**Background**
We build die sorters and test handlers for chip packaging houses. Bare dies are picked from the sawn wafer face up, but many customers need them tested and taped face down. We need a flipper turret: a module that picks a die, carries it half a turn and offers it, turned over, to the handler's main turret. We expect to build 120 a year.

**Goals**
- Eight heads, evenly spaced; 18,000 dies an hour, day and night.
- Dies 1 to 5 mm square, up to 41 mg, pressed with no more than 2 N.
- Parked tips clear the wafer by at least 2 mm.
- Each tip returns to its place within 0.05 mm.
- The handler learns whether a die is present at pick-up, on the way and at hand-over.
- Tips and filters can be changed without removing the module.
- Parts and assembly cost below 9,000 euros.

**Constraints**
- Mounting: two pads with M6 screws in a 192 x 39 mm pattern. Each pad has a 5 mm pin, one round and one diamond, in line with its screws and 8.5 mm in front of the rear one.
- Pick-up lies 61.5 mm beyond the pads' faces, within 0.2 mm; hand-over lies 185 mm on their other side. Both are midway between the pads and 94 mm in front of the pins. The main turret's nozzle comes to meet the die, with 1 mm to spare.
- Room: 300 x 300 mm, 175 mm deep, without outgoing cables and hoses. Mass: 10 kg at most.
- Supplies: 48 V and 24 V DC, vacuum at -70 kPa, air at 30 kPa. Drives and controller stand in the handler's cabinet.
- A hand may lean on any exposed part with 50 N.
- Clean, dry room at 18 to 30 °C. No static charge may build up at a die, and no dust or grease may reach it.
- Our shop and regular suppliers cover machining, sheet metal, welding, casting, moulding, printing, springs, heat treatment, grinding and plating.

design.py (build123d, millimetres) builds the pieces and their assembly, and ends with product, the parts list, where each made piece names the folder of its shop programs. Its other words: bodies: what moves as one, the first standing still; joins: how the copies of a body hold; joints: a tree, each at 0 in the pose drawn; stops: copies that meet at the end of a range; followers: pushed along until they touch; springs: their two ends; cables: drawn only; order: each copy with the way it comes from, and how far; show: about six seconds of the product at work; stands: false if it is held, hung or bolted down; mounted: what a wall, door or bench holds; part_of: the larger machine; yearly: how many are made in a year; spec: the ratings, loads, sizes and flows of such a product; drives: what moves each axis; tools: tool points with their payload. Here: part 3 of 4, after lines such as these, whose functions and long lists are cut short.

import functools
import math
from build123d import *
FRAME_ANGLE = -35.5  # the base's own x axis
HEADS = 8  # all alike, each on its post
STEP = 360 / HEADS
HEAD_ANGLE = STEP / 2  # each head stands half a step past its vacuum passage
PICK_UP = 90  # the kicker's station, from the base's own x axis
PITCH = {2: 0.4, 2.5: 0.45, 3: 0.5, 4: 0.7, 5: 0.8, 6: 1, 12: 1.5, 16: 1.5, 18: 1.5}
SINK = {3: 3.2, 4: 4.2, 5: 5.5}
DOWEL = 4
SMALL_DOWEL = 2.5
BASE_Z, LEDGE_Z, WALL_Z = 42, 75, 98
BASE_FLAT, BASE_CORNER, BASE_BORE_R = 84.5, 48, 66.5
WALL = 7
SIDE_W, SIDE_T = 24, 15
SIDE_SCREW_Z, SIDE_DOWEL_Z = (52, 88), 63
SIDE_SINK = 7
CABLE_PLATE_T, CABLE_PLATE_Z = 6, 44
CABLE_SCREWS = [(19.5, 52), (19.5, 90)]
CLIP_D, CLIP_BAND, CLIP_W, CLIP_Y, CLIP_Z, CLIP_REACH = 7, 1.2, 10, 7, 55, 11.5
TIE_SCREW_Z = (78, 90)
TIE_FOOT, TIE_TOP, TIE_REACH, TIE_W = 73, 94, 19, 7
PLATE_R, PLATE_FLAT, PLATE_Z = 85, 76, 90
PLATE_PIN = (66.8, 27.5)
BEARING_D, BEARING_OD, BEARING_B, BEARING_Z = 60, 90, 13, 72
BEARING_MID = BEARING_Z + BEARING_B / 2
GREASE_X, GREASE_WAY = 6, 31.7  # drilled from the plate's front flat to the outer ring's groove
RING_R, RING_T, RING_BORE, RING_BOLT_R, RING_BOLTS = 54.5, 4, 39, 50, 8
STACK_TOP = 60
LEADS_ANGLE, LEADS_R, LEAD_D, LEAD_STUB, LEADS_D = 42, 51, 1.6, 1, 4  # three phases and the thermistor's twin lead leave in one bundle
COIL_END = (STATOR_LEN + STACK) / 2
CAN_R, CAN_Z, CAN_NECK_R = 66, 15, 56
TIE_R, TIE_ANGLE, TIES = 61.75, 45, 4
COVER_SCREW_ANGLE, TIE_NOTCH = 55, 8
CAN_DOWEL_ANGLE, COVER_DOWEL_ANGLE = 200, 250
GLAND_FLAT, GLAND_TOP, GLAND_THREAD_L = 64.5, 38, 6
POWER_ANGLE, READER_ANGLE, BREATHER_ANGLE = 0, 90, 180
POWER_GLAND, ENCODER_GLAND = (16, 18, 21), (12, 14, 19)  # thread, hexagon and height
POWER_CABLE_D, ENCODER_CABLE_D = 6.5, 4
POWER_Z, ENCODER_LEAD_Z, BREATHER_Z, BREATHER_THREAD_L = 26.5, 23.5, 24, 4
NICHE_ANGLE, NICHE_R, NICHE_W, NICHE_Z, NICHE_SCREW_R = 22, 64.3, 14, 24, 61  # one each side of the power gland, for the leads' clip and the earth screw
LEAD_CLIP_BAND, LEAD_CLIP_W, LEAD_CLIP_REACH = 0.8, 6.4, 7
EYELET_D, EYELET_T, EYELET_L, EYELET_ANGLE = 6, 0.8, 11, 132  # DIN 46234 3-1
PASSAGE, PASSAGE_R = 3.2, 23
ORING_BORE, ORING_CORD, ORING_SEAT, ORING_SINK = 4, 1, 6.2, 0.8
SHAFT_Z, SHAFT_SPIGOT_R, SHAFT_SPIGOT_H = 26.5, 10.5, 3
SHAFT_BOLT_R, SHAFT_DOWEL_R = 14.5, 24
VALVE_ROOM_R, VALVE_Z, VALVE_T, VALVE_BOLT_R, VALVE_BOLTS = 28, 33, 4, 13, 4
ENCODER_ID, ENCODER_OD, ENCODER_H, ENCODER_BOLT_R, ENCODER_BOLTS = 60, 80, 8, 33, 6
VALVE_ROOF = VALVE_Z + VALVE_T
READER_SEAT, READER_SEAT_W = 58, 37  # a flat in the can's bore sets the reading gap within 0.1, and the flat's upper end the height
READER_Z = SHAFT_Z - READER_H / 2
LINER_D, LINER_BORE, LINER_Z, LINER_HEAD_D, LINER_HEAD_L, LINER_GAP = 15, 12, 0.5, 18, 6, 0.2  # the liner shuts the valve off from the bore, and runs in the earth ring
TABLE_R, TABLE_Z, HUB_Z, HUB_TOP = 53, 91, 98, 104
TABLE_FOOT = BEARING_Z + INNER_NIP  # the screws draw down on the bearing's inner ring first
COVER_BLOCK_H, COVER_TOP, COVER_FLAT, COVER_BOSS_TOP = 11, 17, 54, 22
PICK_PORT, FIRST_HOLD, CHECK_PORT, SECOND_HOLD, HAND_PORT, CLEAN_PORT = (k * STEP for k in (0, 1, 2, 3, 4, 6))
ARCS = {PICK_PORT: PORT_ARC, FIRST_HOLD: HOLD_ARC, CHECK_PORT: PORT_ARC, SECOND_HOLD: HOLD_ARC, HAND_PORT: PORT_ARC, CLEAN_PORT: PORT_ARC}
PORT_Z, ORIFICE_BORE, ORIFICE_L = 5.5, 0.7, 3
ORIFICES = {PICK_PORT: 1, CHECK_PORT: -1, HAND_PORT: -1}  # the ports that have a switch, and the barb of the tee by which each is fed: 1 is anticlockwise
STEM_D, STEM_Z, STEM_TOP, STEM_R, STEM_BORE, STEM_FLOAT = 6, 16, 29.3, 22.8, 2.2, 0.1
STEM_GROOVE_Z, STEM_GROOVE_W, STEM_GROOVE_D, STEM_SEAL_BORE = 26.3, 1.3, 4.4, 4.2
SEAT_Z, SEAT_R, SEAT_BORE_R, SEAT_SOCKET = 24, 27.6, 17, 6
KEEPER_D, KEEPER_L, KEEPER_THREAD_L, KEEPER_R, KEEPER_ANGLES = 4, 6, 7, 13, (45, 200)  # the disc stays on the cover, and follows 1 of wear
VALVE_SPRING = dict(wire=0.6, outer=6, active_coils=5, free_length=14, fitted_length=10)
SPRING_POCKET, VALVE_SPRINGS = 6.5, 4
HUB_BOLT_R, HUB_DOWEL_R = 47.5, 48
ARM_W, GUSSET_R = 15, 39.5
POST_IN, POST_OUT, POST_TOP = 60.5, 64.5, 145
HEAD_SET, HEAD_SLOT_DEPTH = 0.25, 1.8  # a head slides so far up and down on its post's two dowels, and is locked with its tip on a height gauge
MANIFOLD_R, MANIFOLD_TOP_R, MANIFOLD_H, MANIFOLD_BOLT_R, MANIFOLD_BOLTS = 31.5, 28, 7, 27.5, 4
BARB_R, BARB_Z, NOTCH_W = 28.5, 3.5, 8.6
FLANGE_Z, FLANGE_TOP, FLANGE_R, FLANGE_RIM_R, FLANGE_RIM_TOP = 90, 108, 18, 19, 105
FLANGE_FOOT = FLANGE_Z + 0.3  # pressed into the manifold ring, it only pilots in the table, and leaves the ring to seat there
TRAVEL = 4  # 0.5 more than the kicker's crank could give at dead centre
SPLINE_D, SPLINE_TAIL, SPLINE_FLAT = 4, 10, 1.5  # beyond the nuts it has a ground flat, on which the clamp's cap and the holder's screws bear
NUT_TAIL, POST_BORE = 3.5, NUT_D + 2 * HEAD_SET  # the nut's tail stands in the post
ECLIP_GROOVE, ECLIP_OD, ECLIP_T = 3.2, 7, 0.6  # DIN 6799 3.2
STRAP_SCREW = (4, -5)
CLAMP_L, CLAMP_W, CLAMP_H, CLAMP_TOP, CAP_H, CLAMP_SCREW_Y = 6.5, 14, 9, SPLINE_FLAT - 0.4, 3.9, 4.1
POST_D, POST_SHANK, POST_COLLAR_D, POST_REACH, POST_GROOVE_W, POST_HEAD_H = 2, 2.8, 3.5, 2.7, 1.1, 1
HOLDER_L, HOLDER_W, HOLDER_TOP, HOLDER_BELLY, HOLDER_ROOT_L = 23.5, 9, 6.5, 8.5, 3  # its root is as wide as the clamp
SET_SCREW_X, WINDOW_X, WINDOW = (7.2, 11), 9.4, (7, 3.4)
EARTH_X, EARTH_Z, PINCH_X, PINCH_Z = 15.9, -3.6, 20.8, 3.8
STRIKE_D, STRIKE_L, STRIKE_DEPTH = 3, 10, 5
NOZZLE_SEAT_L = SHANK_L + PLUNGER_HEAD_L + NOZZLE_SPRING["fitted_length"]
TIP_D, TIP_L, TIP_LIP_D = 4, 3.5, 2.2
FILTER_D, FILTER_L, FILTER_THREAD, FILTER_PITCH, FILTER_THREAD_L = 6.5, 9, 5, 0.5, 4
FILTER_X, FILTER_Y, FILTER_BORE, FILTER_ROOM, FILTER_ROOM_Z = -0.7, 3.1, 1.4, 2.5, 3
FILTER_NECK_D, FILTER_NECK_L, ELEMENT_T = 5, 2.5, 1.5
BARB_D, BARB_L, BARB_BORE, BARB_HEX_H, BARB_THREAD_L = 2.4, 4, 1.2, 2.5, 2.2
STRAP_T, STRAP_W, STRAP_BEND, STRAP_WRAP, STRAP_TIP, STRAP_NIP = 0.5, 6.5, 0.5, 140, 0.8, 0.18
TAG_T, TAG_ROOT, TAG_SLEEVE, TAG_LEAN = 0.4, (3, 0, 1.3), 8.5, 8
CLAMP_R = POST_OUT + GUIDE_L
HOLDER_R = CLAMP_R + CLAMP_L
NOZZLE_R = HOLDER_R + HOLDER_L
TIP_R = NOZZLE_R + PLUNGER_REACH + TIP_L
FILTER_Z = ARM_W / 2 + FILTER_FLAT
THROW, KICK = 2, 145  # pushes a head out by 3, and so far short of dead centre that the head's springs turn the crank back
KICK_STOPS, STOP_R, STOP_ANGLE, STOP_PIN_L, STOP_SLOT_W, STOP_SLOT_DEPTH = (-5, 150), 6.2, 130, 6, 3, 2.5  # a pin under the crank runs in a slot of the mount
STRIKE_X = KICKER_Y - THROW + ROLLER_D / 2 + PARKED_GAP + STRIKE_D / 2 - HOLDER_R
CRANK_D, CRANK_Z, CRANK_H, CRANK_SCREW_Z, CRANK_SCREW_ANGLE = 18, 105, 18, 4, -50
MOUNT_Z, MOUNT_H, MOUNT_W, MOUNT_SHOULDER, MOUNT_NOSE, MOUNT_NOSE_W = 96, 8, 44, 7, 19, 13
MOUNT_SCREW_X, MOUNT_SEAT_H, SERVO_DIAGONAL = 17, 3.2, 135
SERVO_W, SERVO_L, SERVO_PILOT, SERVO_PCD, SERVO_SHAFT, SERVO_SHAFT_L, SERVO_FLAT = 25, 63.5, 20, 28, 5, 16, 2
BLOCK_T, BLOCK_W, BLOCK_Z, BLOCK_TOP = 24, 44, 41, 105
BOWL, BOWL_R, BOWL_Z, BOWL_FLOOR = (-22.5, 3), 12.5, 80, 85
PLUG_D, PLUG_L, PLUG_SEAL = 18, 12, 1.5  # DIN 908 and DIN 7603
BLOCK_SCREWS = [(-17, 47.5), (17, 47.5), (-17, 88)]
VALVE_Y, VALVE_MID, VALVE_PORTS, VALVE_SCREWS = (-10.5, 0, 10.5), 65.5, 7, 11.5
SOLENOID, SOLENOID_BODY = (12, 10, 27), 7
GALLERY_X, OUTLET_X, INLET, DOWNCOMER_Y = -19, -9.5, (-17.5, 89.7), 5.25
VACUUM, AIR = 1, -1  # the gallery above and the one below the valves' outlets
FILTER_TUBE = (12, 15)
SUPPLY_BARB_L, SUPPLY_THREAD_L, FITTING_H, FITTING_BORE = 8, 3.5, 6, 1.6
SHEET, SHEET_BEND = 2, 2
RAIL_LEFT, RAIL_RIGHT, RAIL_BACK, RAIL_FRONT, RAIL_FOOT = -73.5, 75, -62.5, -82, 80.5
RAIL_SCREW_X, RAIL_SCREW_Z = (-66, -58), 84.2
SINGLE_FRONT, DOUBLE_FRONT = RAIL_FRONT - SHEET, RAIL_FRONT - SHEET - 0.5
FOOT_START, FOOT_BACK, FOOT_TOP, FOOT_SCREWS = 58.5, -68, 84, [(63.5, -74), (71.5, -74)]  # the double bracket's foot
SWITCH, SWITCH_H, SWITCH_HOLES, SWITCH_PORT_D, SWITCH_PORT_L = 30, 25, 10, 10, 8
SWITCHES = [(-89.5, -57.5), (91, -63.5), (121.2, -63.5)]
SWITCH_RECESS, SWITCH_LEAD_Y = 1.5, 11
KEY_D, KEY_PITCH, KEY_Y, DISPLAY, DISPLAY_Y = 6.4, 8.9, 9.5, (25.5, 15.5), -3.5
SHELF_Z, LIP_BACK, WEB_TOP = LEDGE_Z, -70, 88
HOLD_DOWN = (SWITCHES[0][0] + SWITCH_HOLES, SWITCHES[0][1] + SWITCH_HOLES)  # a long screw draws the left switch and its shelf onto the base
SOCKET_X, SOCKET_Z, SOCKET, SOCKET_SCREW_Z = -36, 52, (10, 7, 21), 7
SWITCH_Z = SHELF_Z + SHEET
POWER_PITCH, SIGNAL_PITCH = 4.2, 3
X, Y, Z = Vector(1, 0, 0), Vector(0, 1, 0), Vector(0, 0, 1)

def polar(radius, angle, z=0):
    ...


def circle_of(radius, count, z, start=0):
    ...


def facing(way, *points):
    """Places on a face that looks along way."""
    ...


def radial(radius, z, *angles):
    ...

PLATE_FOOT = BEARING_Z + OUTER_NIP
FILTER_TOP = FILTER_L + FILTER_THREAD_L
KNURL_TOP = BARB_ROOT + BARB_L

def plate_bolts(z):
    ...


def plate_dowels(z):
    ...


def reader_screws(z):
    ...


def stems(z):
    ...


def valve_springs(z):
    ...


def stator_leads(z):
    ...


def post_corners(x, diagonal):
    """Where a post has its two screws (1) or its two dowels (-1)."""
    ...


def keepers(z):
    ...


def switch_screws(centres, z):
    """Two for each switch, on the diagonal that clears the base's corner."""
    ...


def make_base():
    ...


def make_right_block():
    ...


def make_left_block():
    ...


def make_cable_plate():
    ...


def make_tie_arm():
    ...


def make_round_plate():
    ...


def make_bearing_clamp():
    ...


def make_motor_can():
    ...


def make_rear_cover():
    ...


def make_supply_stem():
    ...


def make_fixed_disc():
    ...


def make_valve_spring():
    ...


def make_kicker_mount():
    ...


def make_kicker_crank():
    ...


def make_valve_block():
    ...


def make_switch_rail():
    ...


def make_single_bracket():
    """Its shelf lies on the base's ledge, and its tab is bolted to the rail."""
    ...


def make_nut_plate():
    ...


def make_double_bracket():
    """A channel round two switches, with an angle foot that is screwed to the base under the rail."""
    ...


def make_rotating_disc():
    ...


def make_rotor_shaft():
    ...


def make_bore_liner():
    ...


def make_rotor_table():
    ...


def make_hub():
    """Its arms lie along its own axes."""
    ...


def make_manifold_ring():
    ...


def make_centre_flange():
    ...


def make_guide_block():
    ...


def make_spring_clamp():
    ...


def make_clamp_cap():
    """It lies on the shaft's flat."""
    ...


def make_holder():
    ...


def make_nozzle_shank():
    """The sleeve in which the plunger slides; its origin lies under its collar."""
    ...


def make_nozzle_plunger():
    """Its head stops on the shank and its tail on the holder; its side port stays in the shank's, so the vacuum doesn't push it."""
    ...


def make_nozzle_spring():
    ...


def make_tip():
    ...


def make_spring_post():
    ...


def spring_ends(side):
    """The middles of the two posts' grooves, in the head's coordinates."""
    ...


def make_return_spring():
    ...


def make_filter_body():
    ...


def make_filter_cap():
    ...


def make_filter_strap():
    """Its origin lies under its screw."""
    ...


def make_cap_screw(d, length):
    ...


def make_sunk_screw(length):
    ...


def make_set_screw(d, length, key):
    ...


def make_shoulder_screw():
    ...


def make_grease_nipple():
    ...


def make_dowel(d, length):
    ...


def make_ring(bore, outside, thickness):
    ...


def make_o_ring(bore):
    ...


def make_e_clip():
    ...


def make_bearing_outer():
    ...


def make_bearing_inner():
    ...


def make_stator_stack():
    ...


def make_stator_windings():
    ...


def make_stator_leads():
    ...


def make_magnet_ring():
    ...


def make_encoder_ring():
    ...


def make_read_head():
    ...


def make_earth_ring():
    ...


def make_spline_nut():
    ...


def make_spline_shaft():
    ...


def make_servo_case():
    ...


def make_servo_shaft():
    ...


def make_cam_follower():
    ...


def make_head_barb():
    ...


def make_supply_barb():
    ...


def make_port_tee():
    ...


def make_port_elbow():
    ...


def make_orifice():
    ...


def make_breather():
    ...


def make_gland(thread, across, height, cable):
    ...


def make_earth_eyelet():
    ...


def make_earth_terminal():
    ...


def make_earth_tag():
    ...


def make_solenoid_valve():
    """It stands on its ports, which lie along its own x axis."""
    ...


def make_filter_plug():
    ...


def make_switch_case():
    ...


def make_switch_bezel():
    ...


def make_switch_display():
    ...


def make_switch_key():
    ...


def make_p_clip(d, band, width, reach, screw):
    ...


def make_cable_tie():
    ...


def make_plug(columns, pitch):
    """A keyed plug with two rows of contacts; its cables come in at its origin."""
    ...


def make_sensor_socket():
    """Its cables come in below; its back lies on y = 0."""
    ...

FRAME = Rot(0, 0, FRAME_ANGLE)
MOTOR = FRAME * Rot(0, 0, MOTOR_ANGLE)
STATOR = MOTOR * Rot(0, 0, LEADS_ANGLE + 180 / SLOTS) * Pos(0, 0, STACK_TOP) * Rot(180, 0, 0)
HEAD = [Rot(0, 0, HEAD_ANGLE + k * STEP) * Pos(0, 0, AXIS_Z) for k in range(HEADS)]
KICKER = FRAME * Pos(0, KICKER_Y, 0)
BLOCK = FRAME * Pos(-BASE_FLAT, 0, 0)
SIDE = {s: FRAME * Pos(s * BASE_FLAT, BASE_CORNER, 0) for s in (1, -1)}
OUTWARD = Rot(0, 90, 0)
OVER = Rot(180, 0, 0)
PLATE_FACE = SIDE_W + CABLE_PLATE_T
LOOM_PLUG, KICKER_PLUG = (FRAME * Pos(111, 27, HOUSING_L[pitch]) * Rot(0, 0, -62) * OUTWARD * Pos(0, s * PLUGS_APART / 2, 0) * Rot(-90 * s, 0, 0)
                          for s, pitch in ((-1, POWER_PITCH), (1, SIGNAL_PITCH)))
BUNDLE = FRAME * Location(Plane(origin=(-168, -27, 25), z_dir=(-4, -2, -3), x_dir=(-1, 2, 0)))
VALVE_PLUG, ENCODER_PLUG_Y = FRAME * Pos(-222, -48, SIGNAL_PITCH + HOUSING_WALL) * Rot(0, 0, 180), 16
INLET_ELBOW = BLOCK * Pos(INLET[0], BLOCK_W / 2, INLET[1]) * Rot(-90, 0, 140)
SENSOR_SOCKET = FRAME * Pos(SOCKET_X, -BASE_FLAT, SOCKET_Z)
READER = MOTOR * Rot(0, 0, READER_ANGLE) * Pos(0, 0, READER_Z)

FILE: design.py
CLIP_NICHE, EARTH_NICHE = (MOTOR * Rot(0, 0, POWER_ANGLE + s * NICHE_ANGLE) * Pos(NICHE_SCREW_R, 0, NICHE_Z) * OVER for s in (1, -1))
LEAD_CLIP, EYELET = CLIP_NICHE * Pos(-LEAD_CLIP_REACH, 0, 0), EARTH_NICHE * Rot(0, 0, -EYELET_ANGLE)
NOZZLE = Pos(NOZZLE_R, 0, 0) * OUTWARD
EARTH_TAG = Pos(HOLDER_R + EARTH_X, -HOLDER_W / 2, EARTH_Z) * Rot(90, 0, 110)


def on(frame, *places):
    return [frame * (p if isinstance(p, Location) else Pos(p)) for p in places]


def on_heads(*places):
    return [p for head in HEAD for p in on(head, *places)]


def copies(shape, places):
    return [p * shape for p in on(Location(), *places)]


def ports(*angles):
    return [MOTOR * Rot(0, 0, a) * Pos(COVER_FLAT, 0, PORT_Z) * OUTWARD for a in angles]


def orifice_places():
    return [port * facing(side * Y, (0, side * SUPPLY_BARB_L, FITTING_H))[0] for port, side in zip(ports(*ORIFICES), ORIFICES.values())]


def spring_place(side):
    inner, outer = spring_ends(side)
    return Location(Plane(origin=inner, z_dir=outer - inner))


if __name__ == "__main__":
    screw = make_cap_screw
    switches = on(FRAME, *((x, y, SWITCH_Z) for x, y in SWITCHES))
    faces = [s * Pos(0, 0, SWITCH_H - SWITCH_RECESS) for s in switches]
    assembly = Compound(children=[
        FRAME * Pos(0, 0, BASE_Z) * make_base(),  # Base-1
        SIDE[1] * make_right_block(),  # Right block-1
        SIDE[-1] * make_left_block(),  # Left block-1
        *copies(screw(5, 25), [p for s in SIDE for p in on(SIDE[s], *facing(s * X, *((s * (SIDE_W - SIDE_SINK), SIDE_T / 2, z) for z in SIDE_SCREW_Z)))]),  # Side screw
        *copies(make_dowel(DOWEL, 16), [p for s in SIDE for p in on(SIDE[s], *facing(s * X, (-s * 8, SIDE_T / 2, SIDE_DOWEL_Z)))] + on(FRAME, *plate_dowels(LEDGE_Z - 8))),  # Base dowel
        SIDE[1] * Pos(SIDE_W, 0, CABLE_PLATE_Z) * make_cable_plate(),  # Cable plate-1

        *copies(screw(4, 8), on(SIDE[1], *facing(X, *((PLATE_FACE - SINK[4], y, z) for y, z in CABLE_SCREWS)))),  # Cable plate screw
        SIDE[1] * Pos(SIDE_W, 0, TIE_FOOT) * Rot(90, 0, 0) * make_tie_arm(),  # Tie arm-1
        *copies(screw(3, 8), on(SIDE[1], *facing(-Y, *((SIDE_W + CABLE_PLATE_T / 2, -SHEET, z) for z in TIE_SCREW_Z)))),  # Tie arm screw
        SIDE[1] * Pos(PLATE_FACE, CLIP_Y, CLIP_Z) * Rot(180, 90, 0) * make_p_clip(CLIP_D, CLIP_BAND, CLIP_W, CLIP_REACH, 4),  # Cable clip-1
        SIDE[1] * Pos(PLATE_FACE + 2.6, CLIP_Y, CLIP_Z + CLIP_REACH) * OUTWARD * screw(4, 8),  # Clip screw-1
        FRAME * Pos(0, 0, PLATE_FOOT) * make_round_plate(),  # Round plate-1
        *copies(screw(5, 20), on(FRAME, *plate_bolts(PLATE_Z - SINK[5]))),  # Plate screw
        FRAME * facing(-Y, (GREASE_X, -PLATE_FLAT, BEARING_MID))[0] * make_grease_nipple(),  # Grease nipple-1
        Pos(0, 0, BEARING_Z) * make_bearing_outer(),  # Bearing outer ring-1
        Pos(0, 0, BEARING_Z) * make_bearing_inner(),  # Bearing inner ring-1
        FRAME * Pos(0, 0, BEARING_Z - RING_T) * make_bearing_clamp(),  # Bearing clamp-1
        *copies(make_sunk_screw(10), on(FRAME, *facing(-Z, *circle_of(RING_BOLT_R, RING_BOLTS, BEARING_Z - RING_T + 0.1)))),  # Bearing screw
        MOTOR * Pos(0, 0, CAN_Z) * make_motor_can(),  # Motor can-1
        *copies(make_dowel(DOWEL, 10), on(MOTOR, polar(TIE_R, CAN_DOWEL_ANGLE, LEDGE_Z - 6), polar(TIE_R, COVER_DOWEL_ANGLE, CAN_Z - 4))),  # Can dowel
        STATOR * make_stator_stack(),  # Stator stack-1
        STATOR * make_stator_windings(),  # Stator windings-1
        STATOR * make_stator_leads(),  # Stator leads-1
        STATOR * make_magnet_ring(),  # Magnet ring-1
        MOTOR * radial(GLAND_FLAT, POWER_Z, POWER_ANGLE)[0] * make_gland(*POWER_GLAND, POWER_CABLE_D),  # Power gland-1
        MOTOR * radial(GLAND_FLAT, ENCODER_LEAD_Z, READER_ANGLE)[0] * make_gland(*ENCODER_GLAND, ENCODER_CABLE_D),  # Encoder gland-1
        MOTOR * radial(GLAND_FLAT, BREATHER_Z, BREATHER_ANGLE)[0] * make_breather(),  # Breather-1
        LEAD_CLIP * make_p_clip(LEADS_D, LEAD_CLIP_BAND, LEAD_CLIP_W, LEAD_CLIP_REACH, 3),  # Lead clip-1
        EYELET * make_earth_eyelet(),  # Earth eyelet-1
        *copies(screw(3, 6), [CLIP_NICHE * Pos(0, 0, 2 * LEAD_CLIP_BAND + 0.2), EARTH_NICHE * Pos(0, 0, EYELET_T)]),  # Niche screw
        MOTOR * make_rear_cover(),  # Rear cover-1
        *copies(screw(4, 65), on(MOTOR, *facing(-Z, *circle_of(TIE_R, TIES, CAN_Z, TIE_ANGLE)))),  # Tie screw
        *copies(screw(3, 10), on(MOTOR, *facing(-Z, *circle_of(TIE_R, TIES, COVER_BLOCK_H, COVER_SCREW_ANGLE)))),  # Cover screw
        *copies(make_supply_stem(), on(MOTOR, *stems(STEM_Z))),  # Supply stem
        *copies(make_o_ring(STEM_SEAL_BORE), on(MOTOR, *stems(STEM_GROOVE_Z + STEM_GROOVE_W / 2))),  # Stem seal
        *copies(make_valve_spring(), on(MOTOR, *valve_springs(SEAT_Z - VALVE_SPRING["fitted_length"]))),  # Valve spring
        MOTOR * Pos(0, 0, SEAT_Z) * make_fixed_disc(),  # Fixed disc-1
        *copies(make_shoulder_screw(), on(MOTOR, *keepers(COVER_BOSS_TOP))),  # Keeper screw
        Pos(0, 0, LINER_Z) * make_earth_ring(),  # Earth ring-1
        *copies(make_port_tee(), ports(*ORIFICES, FIRST_HOLD)),  # Port tee
        *copies(make_orifice(), orifice_places()),  # Sensing orifice
        *copies(make_supply_barb(), ports(SECOND_HOLD)),  # Port barb
        *copies(make_port_elbow(), [*ports(CLEAN_PORT), INLET_ELBOW]),  # Port elbow
        READER * make_read_head(),  # Read head-1
        *copies(screw(3, 12), on(MOTOR, *reader_screws(READER_Z))),  # Read head screw
        Pos(0, 0, SHAFT_Z) * make_rotor_shaft(),  # Rotor shaft-1
        Pos(0, 0, LINER_Z) * make_bore_liner(),  # Bore liner-1
        Pos(0, 0, VALVE_Z) * make_rotating_disc(),  # Rotating disc-1
        *copies(make_sunk_screw(10), facing(-Z, *circle_of(VALVE_BOLT_R, VALVE_BOLTS, VALVE_Z + 0.1))),  # Disc screw
        *copies(make_dowel(SMALL_DOWEL, 8), [polar(VALVE_BOLT_R, STEP, VALVE_Z + 0.5), polar(SHAFT_DOWEL_R, HEAD_ANGLE, BEARING_Z - 4), polar(HUB_DOWEL_R, HEAD_ANGLE, HUB_Z - 4)]),  # Rotor dowel
        *copies(make_o_ring(ORING_BORE), [p for z in (VALVE_ROOF + ORING_SINK / 2, TABLE_FOOT - ORING_SINK / 2, HUB_TOP - ORING_SINK / 2) for p in circle_of(PASSAGE_R, HEADS, z)]),  # Passage seal
        Pos(0, 0, SHAFT_Z - ENCODER_H) * make_encoder_ring(),  # Encoder ring-1
        *copies(screw(2.5, 10), facing(-Z, *circle_of(ENCODER_BOLT_R, ENCODER_BOLTS, SHAFT_Z - ENCODER_H + 3))),  # Encoder screw
        Pos(0, 0, TABLE_FOOT) * make_rotor_table(),  # Rotor table-1
        *copies(screw(4, 20), circle_of(SHAFT_BOLT_R, HEADS, FLANGE_Z - SINK[4], HEAD_ANGLE)),  # Table screw
        Rot(0, 0, HEAD_ANGLE) * Pos(0, 0, HUB_Z) * make_hub(),  # Hub-1
        *copies(make_ring(4.3, 9, 0.8), circle_of(HUB_BOLT_R, HEADS, HUB_TOP)),  # Hub washer
        *copies(screw(4, 12), circle_of(HUB_BOLT_R, HEADS, HUB_TOP + 0.8)),  # Hub screw
        Pos(0, 0, FLANGE_FOOT) * make_centre_flange(),  # Centre flange-1
        Pos(0, 0, HUB_TOP) * make_manifold_ring(),  # Manifold ring-1
        *copies(screw(3, 10), circle_of(MANIFOLD_BOLT_R, MANIFOLD_BOLTS, HUB_TOP + MANIFOLD_H - SINK[3], HEAD_ANGLE)),  # Manifold screw
        *copies(make_head_barb(), radial(BARB_R, HUB_TOP + BARB_Z, *(k * STEP for k in range(HEADS)))),  # Manifold barb
        *copies(make_guide_block(), on_heads((POST_OUT, 0, 0))),  # Guide block
        *copies(make_dowel(SMALL_DOWEL, 6), on_heads(*facing(-X, *post_corners(POST_OUT + HEAD_SLOT_DEPTH - 0.2, -1)))),  # Guide dowel
        *copies(screw(2.5, 8), on_heads(*facing(-X, *post_corners(POST_IN, 1)))),  # Post screw
        *copies(make_spline_nut(), on_heads(Pos(POST_OUT - NUT_TAIL, 0, 0) * OUTWARD)),  # Spline nut
        *copies(make_spline_shaft(), on_heads(Pos(POST_OUT - SPLINE_TAIL, 0, 0) * OUTWARD)),  # Spline shaft
        *copies(make_e_clip(), on_heads(Pos(POST_OUT - NUT_TAIL - TRAVEL - ECLIP_T, 0, 0) * OUTWARD)),  # Stop clip
        *copies(make_spring_clamp(), on_heads((CLAMP_R, 0, 0))),  # Spring clamp
        *copies(make_clamp_cap(), on_heads((CLAMP_R, 0, 0))),  # Clamp cap
        *copies(make_ring(2.2, 5, 0.3), on_heads(*((CLAMP_R + CLAMP_L / 2, s * CLAMP_SCREW_Y, CAP_H) for s in (1, -1)))),  # Clamp washer
        *copies(screw(2, 8), on_heads(*((CLAMP_R + CLAMP_L / 2, s * CLAMP_SCREW_Y, CAP_H + 0.3) for s in (1, -1)))),  # Clamp screw
        *copies(make_spring_post(), on_heads(*(facing(s * Y, end - s * Y * POST_REACH)[0] for s in (1, -1) for end in spring_ends(s)))),  # Spring post
        *copies(make_return_spring(), on_heads(spring_place(1), spring_place(-1))),  # Return spring
        *copies(make_holder(), on_heads((HOLDER_R, 0, 0))),  # Holder
        *copies(make_set_screw(2, 4, 0.9), on_heads(*((HOLDER_R + x, 0, SPLINE_FLAT + 4) for x in SET_SCREW_X))),  # Holder screw
        *copies(make_dowel(STRIKE_D, STRIKE_L), on_heads((HOLDER_R + STRIKE_X, 0, STRIKE_DEPTH - HOLDER_BELLY - STRIKE_L))),  # Strike pin
        *copies(make_nozzle_shank(), on_heads(NOZZLE)),  # Nozzle shank
        *copies(make_nozzle_plunger(), on_heads(NOZZLE)),  # Nozzle plunger
        *copies(make_nozzle_spring(), on_heads(NOZZLE * Pos(0, 0, -NOZZLE_SEAT_L))),  # Nozzle spring
        *copies(make_tip(), on_heads(Pos(TIP_R - TIP_L, 0, 0) * OUTWARD)),  # Tip
        *copies(screw(2, 8), on_heads(*facing(Y, (HOLDER_R + PINCH_X, HOLDER_W / 2, PINCH_Z)))),  # Pinch screw
        *copies(make_head_barb(), on_heads(Pos(HOLDER_R + PINCH_X, -HOLDER_W / 2, 0) * Rot(90, 0, 0))),  # Holder barb
        *copies(make_earth_tag(), on_heads(EARTH_TAG)),  # Earth tag
        *copies(screw(2, 3), on_heads(*facing(-Y, (HOLDER_R + EARTH_X, -HOLDER_W / 2 - TAG_T, EARTH_Z)))),  # Earth screw
        *copies(make_filter_body(), on_heads(Pos(POST_OUT + FILTER_X, FILTER_Y, FILTER_Z) * OUTWARD)),  # Filter body
        *copies(make_ring(0, FILTER_THREAD - FILTER_PITCH - 0.1, ELEMENT_T), on_heads(Pos(POST_OUT + FILTER_X + FILTER_TOP, FILTER_Y, FILTER_Z) * OUTWARD)),  # Filter element
        *copies(make_filter_cap(), on_heads(Pos(POST_OUT + FILTER_X + FILTER_L, FILTER_Y, FILTER_Z) * OUTWARD)),  # Filter cap
        *copies(make_filter_strap(), on_heads((POST_OUT + STRAP_SCREW[0], STRAP_SCREW[1], ARM_W / 2))),  # Filter strap
        *copies(make_earth_terminal(), on_heads(Pos(POST_OUT + STRAP_SCREW[0], STRAP_SCREW[1], ARM_W / 2 + STRAP_T) * Rot(0, 0, -10))),  # Earth terminal
        *copies(screw(2.5, 5), on_heads((POST_OUT + STRAP_SCREW[0], STRAP_SCREW[1], ARM_W / 2 + STRAP_T + TAG_T))),  # Strap screw
        KICKER * Pos(0, 0, MOUNT_Z) * make_kicker_mount(),  # Kicker mount-1
        *copies(screw(3, 8), on(FRAME, *((s * MOUNT_SCREW_X, BASE_FLAT - WALL / 2, MOUNT_Z + MOUNT_H - SINK[3]) for s in (1, -1)))),  # Mount screw
        KICKER * Pos(0, 0, MOUNT_Z) * make_servo_case(),  # Servo case-1
        KICKER * Pos(0, 0, MOUNT_Z) * Rot(0, 0, CRANK_SCREW_ANGLE) * make_servo_shaft(),  # Servo shaft-1
        *copies(screw(3, 10), on(KICKER, *circle_of(SERVO_PCD / 2, 2, MOUNT_Z + MOUNT_H - SINK[3], SERVO_DIAGONAL))),  # Servo screw
        KICKER * Pos(0, 0, CRANK_Z) * make_kicker_crank(),  # Kicker crank-1
        KICKER * Pos(polar(STOP_R, STOP_ANGLE, CRANK_Z - STOP_PIN_L / 2)) * make_dowel(SMALL_DOWEL, STOP_PIN_L),  # Stop pin-1
        KICKER * radial(SERVO_FLAT + 8, CRANK_Z + CRANK_SCREW_Z, CRANK_SCREW_ANGLE)[0] * screw(3, 8),  # Crank screw-1
        KICKER * Pos(0, -THROW, CRANK_Z + CRANK_H) * make_cam_follower(),  # Kicker roller-1
        BLOCK * Pos(0, 0, BLOCK_Z) * make_valve_block(),  # Valve block-1
        *copies(screw(4, 30), on(BLOCK, *facing(-X, *((-BLOCK_T, y, z) for y, z in BLOCK_SCREWS)))),  # Block screw
        BLOCK * Pos(*BOWL, BOWL_FLOOR) * make_ring(*FILTER_TUBE, BLOCK_TOP + PLUG_SEAL - PLUG_L - BOWL_FLOOR),  # Supply filter-1
        BLOCK * Pos(*BOWL, BLOCK_TOP) * make_ring(PLUG_D + 0.2, 22, PLUG_SEAL),  # Plug seal-1
        BLOCK * Pos(*BOWL, BLOCK_TOP + PLUG_SEAL) * make_filter_plug(),  # Filter plug-1
        *copies(make_solenoid_valve(), on(BLOCK, *(Pos(-BLOCK_T, y, VALVE_MID) * Rot(0, -90, 0) for y in VALVE_Y))),  # Solenoid valve
        *copies(screw(2, 10), on(BLOCK, *facing(-X, *((-BLOCK_T - SOLENOID_BODY, y, VALVE_MID + s * VALVE_SCREWS) for y in VALVE_Y for s in (1, -1))))),  # Valve screw
        BLOCK * facing(Y, (GALLERY_X, BLOCK_W / 2 + 1.2, VALVE_MID + VACUUM * VALVE_PORTS))[0] * make_set_screw(5, 5, 2.5),  # Gallery plug-1
        *copies(make_supply_barb(), on(BLOCK, *facing(Y, (GALLERY_X, BLOCK_W / 2, VALVE_MID + AIR * VALVE_PORTS)), *facing(-Z, *((OUTLET_X, y, BLOCK_Z) for y in VALVE_Y)))),  # Block barb
        FRAME * Pos(0, 0, PLATE_Z) * make_switch_rail(),  # Switch rail-1
        *copies(make_ring(3.2, 7, 0.5), on(FRAME, *((s * PLATE_PIN[1], -PLATE_PIN[0], PLATE_Z + SHEET) for s in (1, -1)))),  # Rail washer
        *copies(screw(3, 8), on(FRAME, *((s * PLATE_PIN[1], -PLATE_PIN[0], PLATE_Z + SHEET + 0.5) for s in (1, -1)))),  # Rail screw
        FRAME * Pos(0, 0, SHELF_Z) * make_single_bracket(),  # Single bracket-1
        FRAME * Pos(0, 0, SHELF_Z) * make_double_bracket(),  # Double bracket-1
        *copies(screw(3, 8), on(FRAME, *facing(-Y, *((x, SINGLE_FRONT, RAIL_SCREW_Z) for x in RAIL_SCREW_X)))),  # Bracket screw
        FRAME * Pos(sum(RAIL_SCREW_X) / 2, RAIL_FRONT + SHEET, RAIL_SCREW_Z) * Rot(-90, 0, 0) * make_nut_plate(),  # Nut plate-1
        *copies(screw(4, 8), on(FRAME, *((x, y, SWITCH_Z) for x, y in FOOT_SCREWS))),  # Foot screw
        FRAME * Pos(*HOLD_DOWN, BASE_Z) * OVER * screw(3, 40),  # Shelf screw-1
        *copies(make_switch_case(), switches),  # Switch case
        *copies(make_switch_bezel(), [f * Pos(0, DISPLAY_Y, 0) for f in faces]),  # Switch bezel
        *copies(make_switch_display(), [f * Pos(0, DISPLAY_Y, 0) for f in faces]),  # Switch display
        *copies(make_switch_key(), [f * Pos(s * KEY_PITCH, KEY_Y, 0) for f in faces for s in (1, -1)]),  # Arrow key
        *copies(make_switch_key(), [f * Pos(0, KEY_Y, 0) for f in faces]),  # Set key
        *copies(screw(3, 6), on(FRAME, *facing(-Z, *switch_screws(SWITCHES, SHELF_Z)))),  # Switch screw
        *copies(make_supply_barb(), [s * Pos(0, 0, -SWITCH_PORT_L) * OVER for s in switches]),  # Switch barb
        LOOM_PLUG * make_plug(3, POWER_PITCH),  # Loom plug-1
        KICKER_PLUG * make_plug(5, SIGNAL_PITCH),  # Kicker plug-1
        VALVE_PLUG * make_plug(6, SIGNAL_PITCH),  # Valve plug-1
        VALVE_PLUG * Pos(0, ENCODER_PLUG_Y, 0) * make_plug(3, SIGNAL_PITCH),  # Encoder plug-1
        BUNDLE * make_cable_tie(),  # Cable tie-1
        SENSOR_SOCKET * make_sensor_socket(),  # Sensor socket-1
        SENSOR_SOCKET * facing(-Y, (0, SINK[3] - SOCKET[1], SOCKET_SCREW_Z))[0] * screw(3, 8),  # Socket screw-1
    ])


# ---- Product
NICKEL, BRIGHT = "nickel", "aluminium"
AL_6061, AL_7075, STAINLESS_303, STAINLESS_304, BRASS = "aluminium 6061-T6", "aluminium 7075-T6", "stainless steel 303", "stainless steel 304", "brass C360"
TORQUE_MOTOR = "frameless torque motor 115 x 25, bore 72, 4.3 N m, slow 48 V winding of 0.85 N m/A, 5.1 A, with thermistor and 6.5 mm screened cable"
MAIN_BEARING = "crossed roller bearing 60 x 90 x 13, split outer ring, sealed, preloaded (clearance class CC0), 24.3 kN"
ENCODER = "absolute optical ring encoder 80 x 60, 23 bit, 5 V 0.25 A"
BALL_SPLINE = "miniature ball spline 4 x 51 with a flat 20 long, two nuts 8 x 12 in close contact, 6.4 N m static moment, stainless"
SERVO = "servo motor 25 mm, 48 V 33 W, 0.105 N m, absolute encoder"
PRESSURE_SWITCH = "digital pressure switch 30 x 30, -101 to 0 kPa, 24 V 0.04 A, M5 port"


def made(name, material, finish, **words):
    return {name: {"folder": name.lower().replace(" ", "_"), "material": material, "finish": finish, **words}}


def bought(name, what, material=None, finish=None, grams=None, **words):
    return {name: {"bought": what, **({"material": material, "grams": grams} if material else {}), **({"finish": finish} if finish else {}), **words}}


def male(d, start, end, pitch=None):
    return {"male": True, "d": d, "pitch": pitch or PITCH[d], "from": [0, 0, start], "to": [0, 0, end]}


def female(d, start, end, x=0, y=0, pitch=None):
    return {"male": False, "d": d, "pitch": pitch or PITCH[d], "from": [x, y, start], "to": [x, y, end]}


def named(name, *numbers):
    return [f"{name}-{n}" for n in numbers]


def every(name, count):
    return named(name, *range(1, count + 1))


def of_head(k, *names):
    """The copies of those pieces in head k."""
    return [copy for name in names for copy in named(name, *range(k * PER_HEAD.get(name, 1) + 1, (k + 1) * PER_HEAD.get(name, 1) + 1))]


def spot(frame, *point):
    return [round(c, 3) for c in (frame * Pos(*point)).position]


def way(frame, *direction):
    return [round(c, 4) for c in (frame * Pos(*direction)).position - frame.position]


def put(names, direction=None, travel=20, **words):
    step = {"put": [names] if isinstance(names, str) else names, **words}
    return step | ({"from": [round(c, 4) for c in direction], "travel": travel} if direction else {})


PER_HEAD = {"Guide dowel": 2, "Post screw": 2, "Clamp washer": 2, "Clamp screw": 2, "Spring post": 4, "Return spring": 2, "Holder screw": 2}
SLIDING = ["Spline shaft", "Stop clip", "Spring clamp", "Clamp cap", "Clamp washer", "Clamp screw", "Holder", "Holder screw", "Strike pin", "Nozzle shank", "Nozzle spring",
           "Pinch screw", "Holder barb", "Earth tag", "Earth screw"]
CARRYING = ["Guide block", "Guide dowel", "Post screw", "Spline nut", "Return spring", "Filter body", "Filter element", "Filter cap", "Filter strap", "Earth terminal", "Strap screw"]
ROTOR = ["Rotor shaft-1", "Bore liner-1", "Bearing inner ring-1", "Magnet ring-1", "Rotating disc-1", "Encoder ring-1", "Rotor table-1", "Hub-1", "Centre flange-1", "Manifold ring-1",
         *every("Disc screw", VALVE_BOLTS), *every("Rotor dowel", 3), *every("Passage seal", 3 * HEADS), *every("Encoder screw", ENCODER_BOLTS), *every("Table screw", HEADS),
         *every("Hub washer", HEADS), *every("Hub screw", HEADS), *every("Manifold screw", MANIFOLD_BOLTS), *every("Manifold barb", HEADS)]


def head_steps(k):
    """A head is built on the bench: the holder goes home on the shaft, and the clamp against the holder. It goes onto its post from outside."""
    out, side = Vector(way(HEAD[k], 1, 0, 0)), Vector(way(HEAD[k], 0, 1, 0))
    posts, springs = of_head(k, "Spring post"), of_head(k, "Return spring")
    return [
        {"group": f"nozzle {k + 1}", "steps": [
            put(of_head(k, "Nozzle shank")), put(of_head(k, "Nozzle plunger"), -out), put(of_head(k, "Tip"), out), put(of_head(k, "Nozzle spring"), -out)]},
        {"group": f"holder {k + 1}", "steps": [
            put(of_head(k, "Holder")), put(of_head(k, "Strike pin"), -Z), put(f"@nozzle {k + 1}", out), put(of_head(k, "Pinch screw"), side),
            put(of_head(k, "Earth tag"), -side), put(of_head(k, "Earth screw"), -side), put(of_head(k, "Holder barb"), -side)]},
        {"group": f"clamp {k + 1}", "steps": [put(of_head(k, "Spring clamp")), put(posts[1], side), put(posts[3], -side)]},
        {"group": f"filter {k + 1}", "steps": [put(of_head(k, "Filter cap")), put(of_head(k, "Filter element"), -out), put(of_head(k, "Filter body"), -out)]},
        {"group": f"head {k + 1}", "steps": [
            put(of_head(k, "Guide block")), put(posts[0], side), put(posts[2], -side), put(of_head(k, "Spline nut", "Spline shaft"), -out, 50),
            put(of_head(k, "Stop clip"), Z), put(f"@holder {k + 1}", out), put(of_head(k, "Holder screw"), Z),
            put(f"@clamp {k + 1}", -Z), put(of_head(k, "Clamp cap"), Z), put(of_head(k, "Clamp washer"), Z), put(of_head(k, "Clamp screw"), Z),
            put(springs[0], side), put(springs[1], -side), put(f"@filter {k + 1}", Z),
            put(of_head(k, "Filter strap"), Z), put(of_head(k, "Earth terminal"), Z), put(of_head(k, "Strap screw"), Z)]},
        put(f"@head {k + 1}", out), put(of_head(k, "Post screw"), -out, 9)]


def switch_steps(size, *numbers):
    """The switches go into their bracket on the bench."""
    return [
        {"group": f"{size.lower()} switch", "steps": [
            put(f"{size} bracket-1"),
            *(put([*named("Switch case", n), *named("Switch bezel", n), *named("Switch display", n), *named("Set key", n), *named("Arrow key", 2 * n - 1, 2 * n)],
                  REAR, 35) for n in numbers),
            put([copy for n in numbers for copy in named("Switch screw", 2 * n - 1, 2 * n)], -Z), put(named("Switch barb", *numbers), -Z)]},
        put(f"@{size.lower()} switch", Z, 45)]


RIGHT, REAR = Vector(way(FRAME, 1, 0, 0)), Vector(way(FRAME, 0, 1, 0))
ORDER = [
    put("Base-1"), put(named("Base dowel", 1), RIGHT), put(named("Base dowel", 2), -RIGHT), put(named("Base dowel", 3, 4), Z),
    put("Right block-1", RIGHT, 30), put(named("Side screw", 1, 2), RIGHT, 30), put("Left block-1", -RIGHT, 30), put(named("Side screw", 3, 4), -RIGHT, 30),
    {"group": "rotor", "steps": [
        put("Rotor shaft-1"), put("Magnet ring-1", -Z, 45), put("Bore liner-1", -Z), put("Rotor dowel-1", -Z), put(every("Passage seal", HEADS), -Z), put("Rotating disc-1", -Z, 45),
        put(every("Disc screw", VALVE_BOLTS), -Z, 50), put("Rotor dowel-2", Z), put(every("Passage seal", 2 * HEADS)[HEADS:], Z)]},
    {"group": "spindle", "steps": [
        put("Round plate-1"), put("Grease nipple-1", -REAR), put(["Bearing outer ring-1", "Bearing inner ring-1"], -Z), put("Bearing clamp-1", -Z), put(every("Bearing screw", RING_BOLTS), -Z),
        put("Rotor table-1", Z, 30), put("@rotor", -Z), put(every("Table screw", HEADS), Z, 40),
        put("Encoder ring-1", -Z, 30), put(every("Encoder screw", ENCODER_BOLTS), -Z, 35)]},  # the ring is trued here
    put("@spindle", Z, 110), put(every("Plate screw", 8), Z, 30),
    {"group": "stator", "steps": [  # wired on the bench; it goes on and comes off from below, with its glands, cables and plugs
        put("Motor can-1"), put(["Stator stack-1", "Stator windings-1", "Stator leads-1"], -Z, 60), put("Can dowel-1", Z), put("Can dowel-2", -Z),
        put("Power gland-1", way(MOTOR, *polar(1, POWER_ANGLE)), 10), put("Encoder gland-1", way(READER, 1, 0, 0), 10), put("Breather-1", way(MOTOR, *polar(1, BREATHER_ANGLE)), 10),
        put("Read head-1", -Z), put(every("Read head screw", 2), way(READER, 1, 0, 0)), put(["Lead clip-1", "Earth eyelet-1"], -Z), put(every("Niche screw", 2), -Z)]},
    put("@stator", -Z, 85), put(every("Tie screw", TIES), -Z, 85),  # a feeler now reaches the reading gap, and the leads are in view
    {"group": "cover", "steps": [  # no wire leads to it
        put("Rear cover-1"), put("Earth ring-1", -Z), put(every("Supply stem", len(ARCS)), Z), put(every("Stem seal", len(ARCS)), Z), put(every("Valve spring", VALVE_SPRINGS), Z),
        put("Fixed disc-1", Z), put(every("Keeper screw", len(KEEPER_ANGLES)), Z)]},
    put("@cover", -Z, 40), put(every("Cover screw", TIES), -Z),
    *({"group": f"tee {n}", "steps": [put(f"Port tee-{n}"), put(f"Sensing orifice-{n}", way(place, 0, 0, 1), 8)]} for n, place in enumerate(orifice_places(), 1)),
    *(put(name, way(port, 0, 0, 1), 8) for name, port in zip(["@tee 1", "@tee 2", "@tee 3", "Port tee-4", "Port barb-1", "Port elbow-1"], ports(*ORIFICES, FIRST_HOLD, SECOND_HOLD, CLEAN_PORT))),
    *switch_steps("Double", 2, 3), put(every("Foot screw", 2), Z), put("Switch rail-1", Z), put(every("Rail washer", 2), Z, 10), put(every("Rail screw", 2), Z, 10),
    *switch_steps("Single", 1), put("Shelf screw-1", -Z, 42), put("Nut plate-1", -RIGHT, 60), put(every("Bracket screw", 2), -REAR),
    {"group": "hub", "steps": [put("Hub-1"), *(put(of_head(k, "Guide dowel"), way(HEAD[k], 1, 0, 0), 10) for k in range(HEADS))]},
    put("Rotor dowel-3", Z), put("@hub", Z), put(every("Hub washer", HEADS), Z), put(every("Hub screw", HEADS), Z), put(every("Passage seal", 3 * HEADS)[2 * HEADS:], Z),
    {"group": "manifold", "steps": [put("Manifold ring-1"), put("Centre flange-1", -Z), *(put(f"Manifold barb-{k + 1}", polar(1, k * STEP)) for k in range(HEADS))]},
    put("@manifold", Z, 25), put(every("Manifold screw", MANIFOLD_BOLTS), Z),
    {"group": "crank", "steps": [put("Kicker crank-1"), put("Stop pin-1", -Z)]},
    {"group": "kicker", "steps": [
        put("Kicker mount-1"), put(["Servo case-1", "Servo shaft-1"], -Z), put(every("Servo screw", 2), Z), put("@crank", Z),
        put("Crank screw-1", way(KICKER, *polar(1, CRANK_SCREW_ANGLE))), put("Kicker roller-1", Z)]},
    put("@kicker", REAR, 40), put(every("Mount screw", 2), Z),
    *(step for k in range(HEADS) for step in head_steps(k)),
    {"group": "valves", "steps": [
        put("Valve block-1"), put("Supply filter-1", Z, 30), put("Plug seal-1", Z), put("Filter plug-1", Z), put(every("Solenoid valve", 3), -RIGHT), put(every("Valve screw", 6), -RIGHT),
        put(["Port elbow-2", "Gallery plug-1", "Block barb-1"], REAR), put(named("Block barb", 2, 3, 4), -Z)]},
    put("@valves", -RIGHT), put(every("Block screw", 3), -RIGHT, 35),
    put("Cable plate-1", RIGHT), put(every("Cable plate screw", 2), RIGHT), put("Tie arm-1", -REAR), put(every("Tie arm screw", 2), -REAR), put("Cable clip-1", RIGHT), put("Clip screw-1", RIGHT),
    put("Sensor socket-1", -REAR), put("Socket screw-1", -REAR), put(["Loom plug-1", "Kicker plug-1", "Valve plug-1", "Encoder plug-1"], Z, 5), put("Cable tie-1", in_place="tied")]

def cable(d, finish, corners, body="frame"):
    """Runs from the first corner to the last, and rounds each one between as widely as its neighbours allow."""
    legs = [b - a for a, b in zip(corners, corners[1:])]
    ways = [leg.normalized() for leg in legs]
    turns = [0, *(math.tan(math.radians(a.get_angle(b)) / 2) for a, b in zip(ways, ways[1:])), 0]
    radii = [leg.length / (before + after or 1) for leg, before, after in zip(legs, turns, turns[1:])]
    stations = [(corners[0], ways[0])]
    for corner, a, b, turn, radius in zip(corners[1:], ways, ways[1:], turns[1:], map(min, radii, radii[1:])):
        middle = corner + (b - a).normalized() * radius * (math.hypot(1, turn) - 1)
        stations += [(corner - a * radius * turn, a), (middle, (a + b).normalized()), (corner + b * radius * turn, b)]
    stations.append((corners[-1], ways[-1]))
    stations = stations[:1] + [s for before, s in zip(stations, stations[1:]) if (s[0] - before[0]).length > 0.5]
    return {"d": d, "finish": finish, "through": [[body, [round(c, 2) for c in p], [round(c, 3) for c in w]] for p, w in stations]}


def at(frame, *points):
    return [(frame * Pos(*point)).position for point in points]


def loop(line, k, fixed):
    """A free loop from the turret to head k: all but its first stations go with the head."""
    return line | {"through": [["turret" if n < fixed else f"head {k + 1}", *station[1:]] for n, station in enumerate(line["through"])]}


def pushed_on(line, first, last):
    """It runs straight on at each end: a tube over its barb, a cable through its gland."""
    def beyond(station, length):
        body, point, along = station
        return [[body, [round(p + length * w, 2) for p, w in zip(point, along)], along]] if length else []

    return line | {"through": beyond(line["through"][0], -first) + line["through"] + beyond(line["through"][-1], last)}


def straight_through(d, finish, before, after):
    """Runs straight from the last corner before a gland, clip or tie to the first one after it."""
    line = cable(d, finish, before)
    return line | {"through": line["through"] + cable(d, finish, after)["through"]}


def sleeved(line, stations, d, finish):
    """From its gland on, its first stations lie in a braided sleeve."""
    return [line | {"through": line["through"][:2]}, line | {"d": d, "finish": finish, "through": line["through"][1:stations]}, line | {"through": line["through"][stations - 1:]}]


def bundled(d, finish, corners, across, pole):
    """Through the cable tie, and on to the valve plug or the encoder plug beside it."""
    return straight_through(d, finish, corners + at(BUNDLE, (*across, -14), (*across, -2)), at(BUNDLE, (*across, 4), (*across, 28)) + at(VALVE_PLUG, (-14, pole, 0), (0, pole, 0)))


def beside(corners, first):
    """The corners of a lead that starts at first, and keeps its place in the bundle whose middle has those corners."""
    ways = [(b - a).normalized() for a, b in zip(corners, corners[1:])]
    points = [first]
    for corner, a, b in zip(corners[1:], ways, ways[1:] + ways[-1:]):
        points.append(points[-1] + a * ((corner - points[-1]).dot(a + b) / a.dot(a + b)))
    return points


def tee(angle, side, reach=30):
    """From a barb of the rear cover's fitting outward: side 1 is anticlockwise."""
    return at(MOTOR * Rot(0, 0, angle), *((COVER_FLAT + FITTING_H, side * t, PORT_Z) for t in (SUPPLY_BARB_L, reach)))


def outlet(n, z):
    return at(BLOCK, *((OUTLET_X, VALVE_Y[n], level) for level in (BLOCK_Z - SUPPLY_BARB_L, z)))


def gallery(which):
    return at(BLOCK, *((GALLERY_X, y, VALVE_MID + which * VALVE_PORTS) for y in (BLOCK_W / 2 + SUPPLY_BARB_L, 44)))


def switch_port(n, z):
    return at(FRAME, (*SWITCHES[n], z), (*SWITCHES[n], SWITCH_Z - SWITCH_PORT_L - SUPPLY_BARB_L))


def switch_lead(n, z):
    x, y = SWITCHES[n]
    return at(FRAME, (x, y + SWITCH_LEAD_Y, SWITCH_Z), (x, y + SWITCH_LEAD_Y, z))


def head_lines(k):
    filter_rear, filter_front = POST_OUT + FILTER_X - BARB_L, POST_OUT + FILTER_X + FILTER_L + KNURL_TOP
    port, side = HOLDER_R + PINCH_X, -HOLDER_W / 2 - BARB_HEX_H - BARB_L
    inner = at(Rot(0, 0, k * STEP), (BARB_R + BARB_HEX_H + BARB_L, 0, HUB_TOP + BARB_Z), (38.5, 0, HUB_TOP + BARB_Z), (49.5, 1, 113), (49.5, 4, 131))
    inner += at(HEAD[k], (filter_rear - 14, FILTER_Y, FILTER_Z), (filter_rear, FILTER_Y, FILTER_Z))
    outer = at(HEAD[k], (filter_front, FILTER_Y, FILTER_Z), (101, FILTER_Y, FILTER_Z), (101.5, side - 9.7, 19), (port, side - 9.7, 0), (port, side, 0))
    terminal, sleeve = Vector(POST_OUT + STRAP_SCREW[0], STRAP_SCREW[1], ARM_W / 2 + STRAP_T + TAG_T + 0.6), HEAD[k] * EARTH_TAG * Pos(TAG_ROOT) * Rot(0, 90 - TAG_LEAN, 0)
    earth = at(HEAD[k], terminal + polar(15, -10), terminal + polar(20, -10), (93, -17, 8), (101, -15, 10)) + at(sleeve, (0, 0, TAG_SLEEVE + 3.5), (0, 0, TAG_SLEEVE))
    return [pushed_on(cable(3, TUBE, inner, "turret"), HEAD_GRIP, HEAD_GRIP), pushed_on(loop(cable(3, TUBE, outer), k, 3), HEAD_GRIP, HEAD_GRIP), loop(cable(0.8, BLACK, earth), k, 4)]


def motor_leads():
    """From the winding through their clip into the power cable, whose earth core ends on the can."""
    clip = [(0, y, LEADS_D / 2 + LEAD_CLIP_BAND) for y in (-7, -LEAD_CLIP_W / 2, LEAD_CLIP_W / 2, 7)]
    middle = at(MOTOR, polar(LEADS_R, LEADS_ANGLE, STACK_TOP - COIL_END - LEAD_STUB), polar(LEADS_R, LEADS_ANGLE, NICHE_Z - clip[0][2])) + at(LEAD_CLIP, *clip)
    middle += at(MOTOR, (52, 0.9, POWER_Z - 1.5), (JACKET_END, 0.9, POWER_Z))
    leads = [beside(middle, first) for first in at(STATOR, *stator_leads(COIL_END + LEAD_STUB))]
    earth = at(EYELET, *((x, 0, LEAD_D + 0.1) for x in (EYELET_L, EYELET_L + 10))) + at(MOTOR, (JACKET_END, -1.9, POWER_Z))
    return [*(straight_through(LEAD_D, colour, lead[:4], lead[4:]) for lead, colour in zip(leads, ("red rubber", "white rubber", BLACK, GREY))), cable(LEAD_D, "green rubber", earth)]


def valve_wires(n):
    return [cable(1.3, colour, at(BLOCK, *((x, y, VALVE_MID + s * 3) for x, y in ((-BLOCK_T - SOLENOID[0], VALVE_Y[n]), (-BLOCK_T - SOLENOID[0] - 8, VALVE_Y[n]))))
                  + at(FRAME, (-134, -8 + 1.5 * (n - 1), 57 + s), (-139, -10.5 + 1.5 * (n - 1), 54.5 + s))) for s, colour in ((1, "red rubber"), (-1, "yellow rubber"))]


TUBE, CREAM, BLUE, BLACK, GREY = "#d9d2a0 plastic", "#e4e0cf plastic", "#4aa3dc plastic", "black rubber", "#c9c8bd plastic"
POWER_END, ENCODER_END, JACKET_END = GLAND_FLAT + POWER_GLAND[2], GLAND_FLAT + ENCODER_GLAND[2], GLAND_FLAT + 2
HEAD_GRIP, SUPPLY_GRIP = BARB_L - 0.5, SUPPLY_BARB_L - 3.5
CLIP_X = BASE_FLAT + PLATE_FACE + CLIP_BAND + CLIP_D / 2

# The drives, the controller, its inputs and outputs and each rail's fuse stand in the handler's cabinet; no mains reaches the turret.
# 48 V DC, 10 A peak: index drive > loom plug (13 A contacts) > screened 4G0.75 + 2 x 0.14 cable in its braid > power gland > three phase leads (5.1 A rated, 9.4 A at the 8 N m limit),
#   the winding's thermistor on the thin pair, and the earth core to its screw in the can. At 250 rpm and 8 N m the winding needs 39 V.
# 48 V DC, 5 A peak: kicker drive > kicker plug (three phases, earth, and the servo's 5 V encoder on six 7 A contacts) > smooth cable.
# 5 V DC, 0.5 A from the index drive: read head, by the black cable to the encoder plug. The drive commutates from it, and holds a taught angle for each head at each station.
# 24 V DC, 0.5 A from the handler: three valves (outputs, 0.04 A each) by the sleeved red and yellow wires to the valve plug;
#   the holding switch (input) by the grey cable to the valve plug; pick-up and hand-over switches (inputs) to the sensor socket.
# The handler's stop button and guard doors take the torque off both drives on two channels. Neither motor has a brake. The turret indexes only with the kicker parked.
# Earth: tip > plunger and spring > holder > its lead > guide block > plated hub, table and shaft > bore liner > earth ring > plated cover, can, plate, base and side blocks > handler.
#   The screens are earthed in the glands. The stator's heat leaves by the can and the plate.
# Vacuum, -70 kPa: blue tube > filter > gallery > two valves, open without current > pick-up and hand-over. The handler feeds the first holding arc and the die check
#   by the cream tube, and the second holding arc by a blue one.
# Sensing: pick-up, die check and hand-over each meet one head at a time, and each switch lies between its own orifice and that head. It reads -70 kPa with a die and
#   about -30 without, and is set to -50. A tip that reads as covered before its pick has a clogged filter.
# Air, 30 kPa: blue tube > gallery > the hand-over valve, which releases the die, and the cleaning valve, which is shut without current.
CABLES = [
    *(line for k in range(HEADS) for line in head_lines(k)),
    *motor_leads(),
    *sleeved(pushed_on(cable(POWER_CABLE_D, BLACK, at(MOTOR, (POWER_END, 0, POWER_Z), (POWER_END + 32, 0, POWER_Z))
                             + at(FRAME, (47, 107, 84), (70, 75, 107), (90, 36, 112)) + at(LOOM_PLUG, (-25, 0, 0), (0, 0, 0))), POWER_END - JACKET_END, 0), 11, 8, "#2a3033 rubber"),
    straight_through(7, BLACK, at(KICKER, (SERVO_W / 2, -3, 50)) + at(FRAME, (38, 95, 50), (78, 104, 52), (CLIP_X, 82, CLIP_Z), (CLIP_X, 66, CLIP_Z)),  # between the handler's screws
                     at(FRAME, (CLIP_X, 49, CLIP_Z), (CLIP_X, 26, CLIP_Z)) + at(KICKER_PLUG, (-6, 0, 0), (0, 0, 0))),
    pushed_on(bundled(ENCODER_CABLE_D, BLACK, at(MOTOR, (0, ENCODER_END, ENCODER_LEAD_Z), (0, ENCODER_END + 14, ENCODER_LEAD_Z)) + at(FRAME, (-125, 3, 28)), (-3.5, 0), ENCODER_PLUG_Y),
              ENCODER_END - READER_SEAT, 0),
    *(wire for n in range(3) for wire in valve_wires(n)),
    bundled(7, BLACK, at(FRAME, (-139, -10.5, 54.5)), (2, 0), -4.8),
    bundled(3, GREY, switch_lead(0, 52) + at(FRAME, (-122, -32, 48), (-131, -13, 42)), (-2.3, -3.3), 5),
    *(cable(3, GREY, switch_lead(n, knee) + at(FRAME, (76, -58 + 7 * n, z - 8), (40, -64 - 4 * n, z), (-20, -66 - 4 * n, z), (SOCKET_X + x, -BASE_FLAT - SOCKET[1] / 2, z))
            + at(SENSOR_SOCKET, (x, -SOCKET[1] / 2, 0))) for n, knee, x, z in ((1, 30, 2, 34), (2, 46, -2, 28))),
    *(pushed_on(cable(4, BLUE, corners), SUPPLY_GRIP, 0) for corners in (
        at(INLET_ELBOW, (0, -SUPPLY_BARB_L, FITTING_H), (0, -19, FITTING_H)) + at(FRAME, (-90, 28, 40), (-90, 24, 2), (-104, 50, 2), (-104, 95, 2), (42, 95, 2), (37, 135, 2), (10, 187, 2), (-4, 202, 2)),
        gallery(AIR) + at(FRAME, (-109, 44, 28), (-112, 20, 2), (-104, -28, 2), (-83, -67, 2)))),
    pushed_on(cable(4, BLUE, at(ports(SECOND_HOLD)[0], (0, 0, SUPPLY_BARB_L), (0, 0, SUPPLY_BARB_L + 14))
                    + at(FRAME, (-58, -50, 2), (-24, -64, 2), (30, -62, 2), (74, -50, 2), (79, -8, 6), (80, 3, 6.5))), SUPPLY_GRIP, 0),
    pushed_on(cable(4, CREAM, tee(FIRST_HOLD, -1, 12) + at(FRAME, (-3, 64, 2), (22, 72, 2), (52, 56, 2), (67, 28, 2), (68, -1, 2), (108, 8, 2))), SUPPLY_GRIP, 0),
    *(pushed_on(cable(4, CREAM, corners), SUPPLY_GRIP, SUPPLY_GRIP) for corners in (
        outlet(2, 11) + at(FRAME, (-66, 46, 11), (-36, 76, 12), (-2, 66, 8)) + tee(PICK_PORT, 1, 12)[::-1],
        tee(FIRST_HOLD, 1, (COVER_FLAT + FITTING_H) * math.tan(math.radians(HEAD_ANGLE))) + tee(CHECK_PORT, -1)[:1],
        outlet(0, 8) + at(FRAME, (-70, -38, 10.5)) + tee(HAND_PORT, -1)[::-1],
        outlet(1, 16) + at(FRAME, (-74, -20, 16), (-50, -58, 15), (-6, -74, 14), (26, -72, 15)) + tee(CLEAN_PORT, -1, 34)[::-1],
        tee(CHECK_PORT, 1, 34) + switch_port(0, 28),
        tee(HAND_PORT, 1, 12) + at(FRAME, (4, -67, 7.5), (50, -64, 6)) + switch_port(1, 20),
        tee(PICK_PORT, -1, 34) + at(FRAME, (72, 36, 24), (93, 18, 38), (86, -8, 38), (108, -26, 30)) + switch_port(2, 30)))]

PICK = PICK_UP + FRAME_ANGLE - HEAD_ANGLE  # turns the first head over the kicker
product = {
    "name": "Flipper hand-over turret",
    "yearly": 120,
    "part_of": "turret die sorter and test handler",
    "pieces": {
        **made("Base", AL_6061, NICKEL), **made("Right block", AL_6061, NICKEL), **made("Left block", AL_6061, NICKEL),
        **made("Cable plate", AL_6061, NICKEL), **made("Tie arm", STAINLESS_304, "stainless steel"),
        **made("Round plate", "steel C45", NICKEL), **made("Bearing clamp", "steel C45", NICKEL),
        **made("Motor can", AL_6061, NICKEL), **made("Rear cover", AL_6061, NICKEL),
        **made("Supply stem", BRASS, "brass"), **made("Valve spring", STAINLESS_304, "stainless steel"),
        **made("Fixed disc", "PTFE", "#2b2b2b plastic"),  # the 25 % carbon-filled grade of dry-running compressors; both discs' running faces are lapped flat within 3 um
        **made("Rotating disc", "stainless steel 420", "ground steel"), **made("Bore liner", STAINLESS_303, "stainless steel"),
        **made("Rotor shaft", AL_7075, NICKEL), **made("Rotor table", AL_7075, NICKEL),
        **made("Hub", AL_7075, NICKEL), **made("Manifold ring", AL_6061, BRIGHT), **made("Centre flange", AL_6061, BRIGHT),
        **made("Guide block", AL_7075, NICKEL), **made("Spring clamp", AL_7075, NICKEL), **made("Clamp cap", AL_7075, NICKEL),
        **made("Holder", AL_7075, "black"), **made("Nozzle shank", "nickel silver", NICKEL),
        **made("Nozzle plunger", "stainless steel 420", "ground steel"), **made("Nozzle spring", STAINLESS_304, "stainless steel"),
        **made("Tip", "silicone", "black rubber"),  # a static-dissipative grade of 50 Shore A
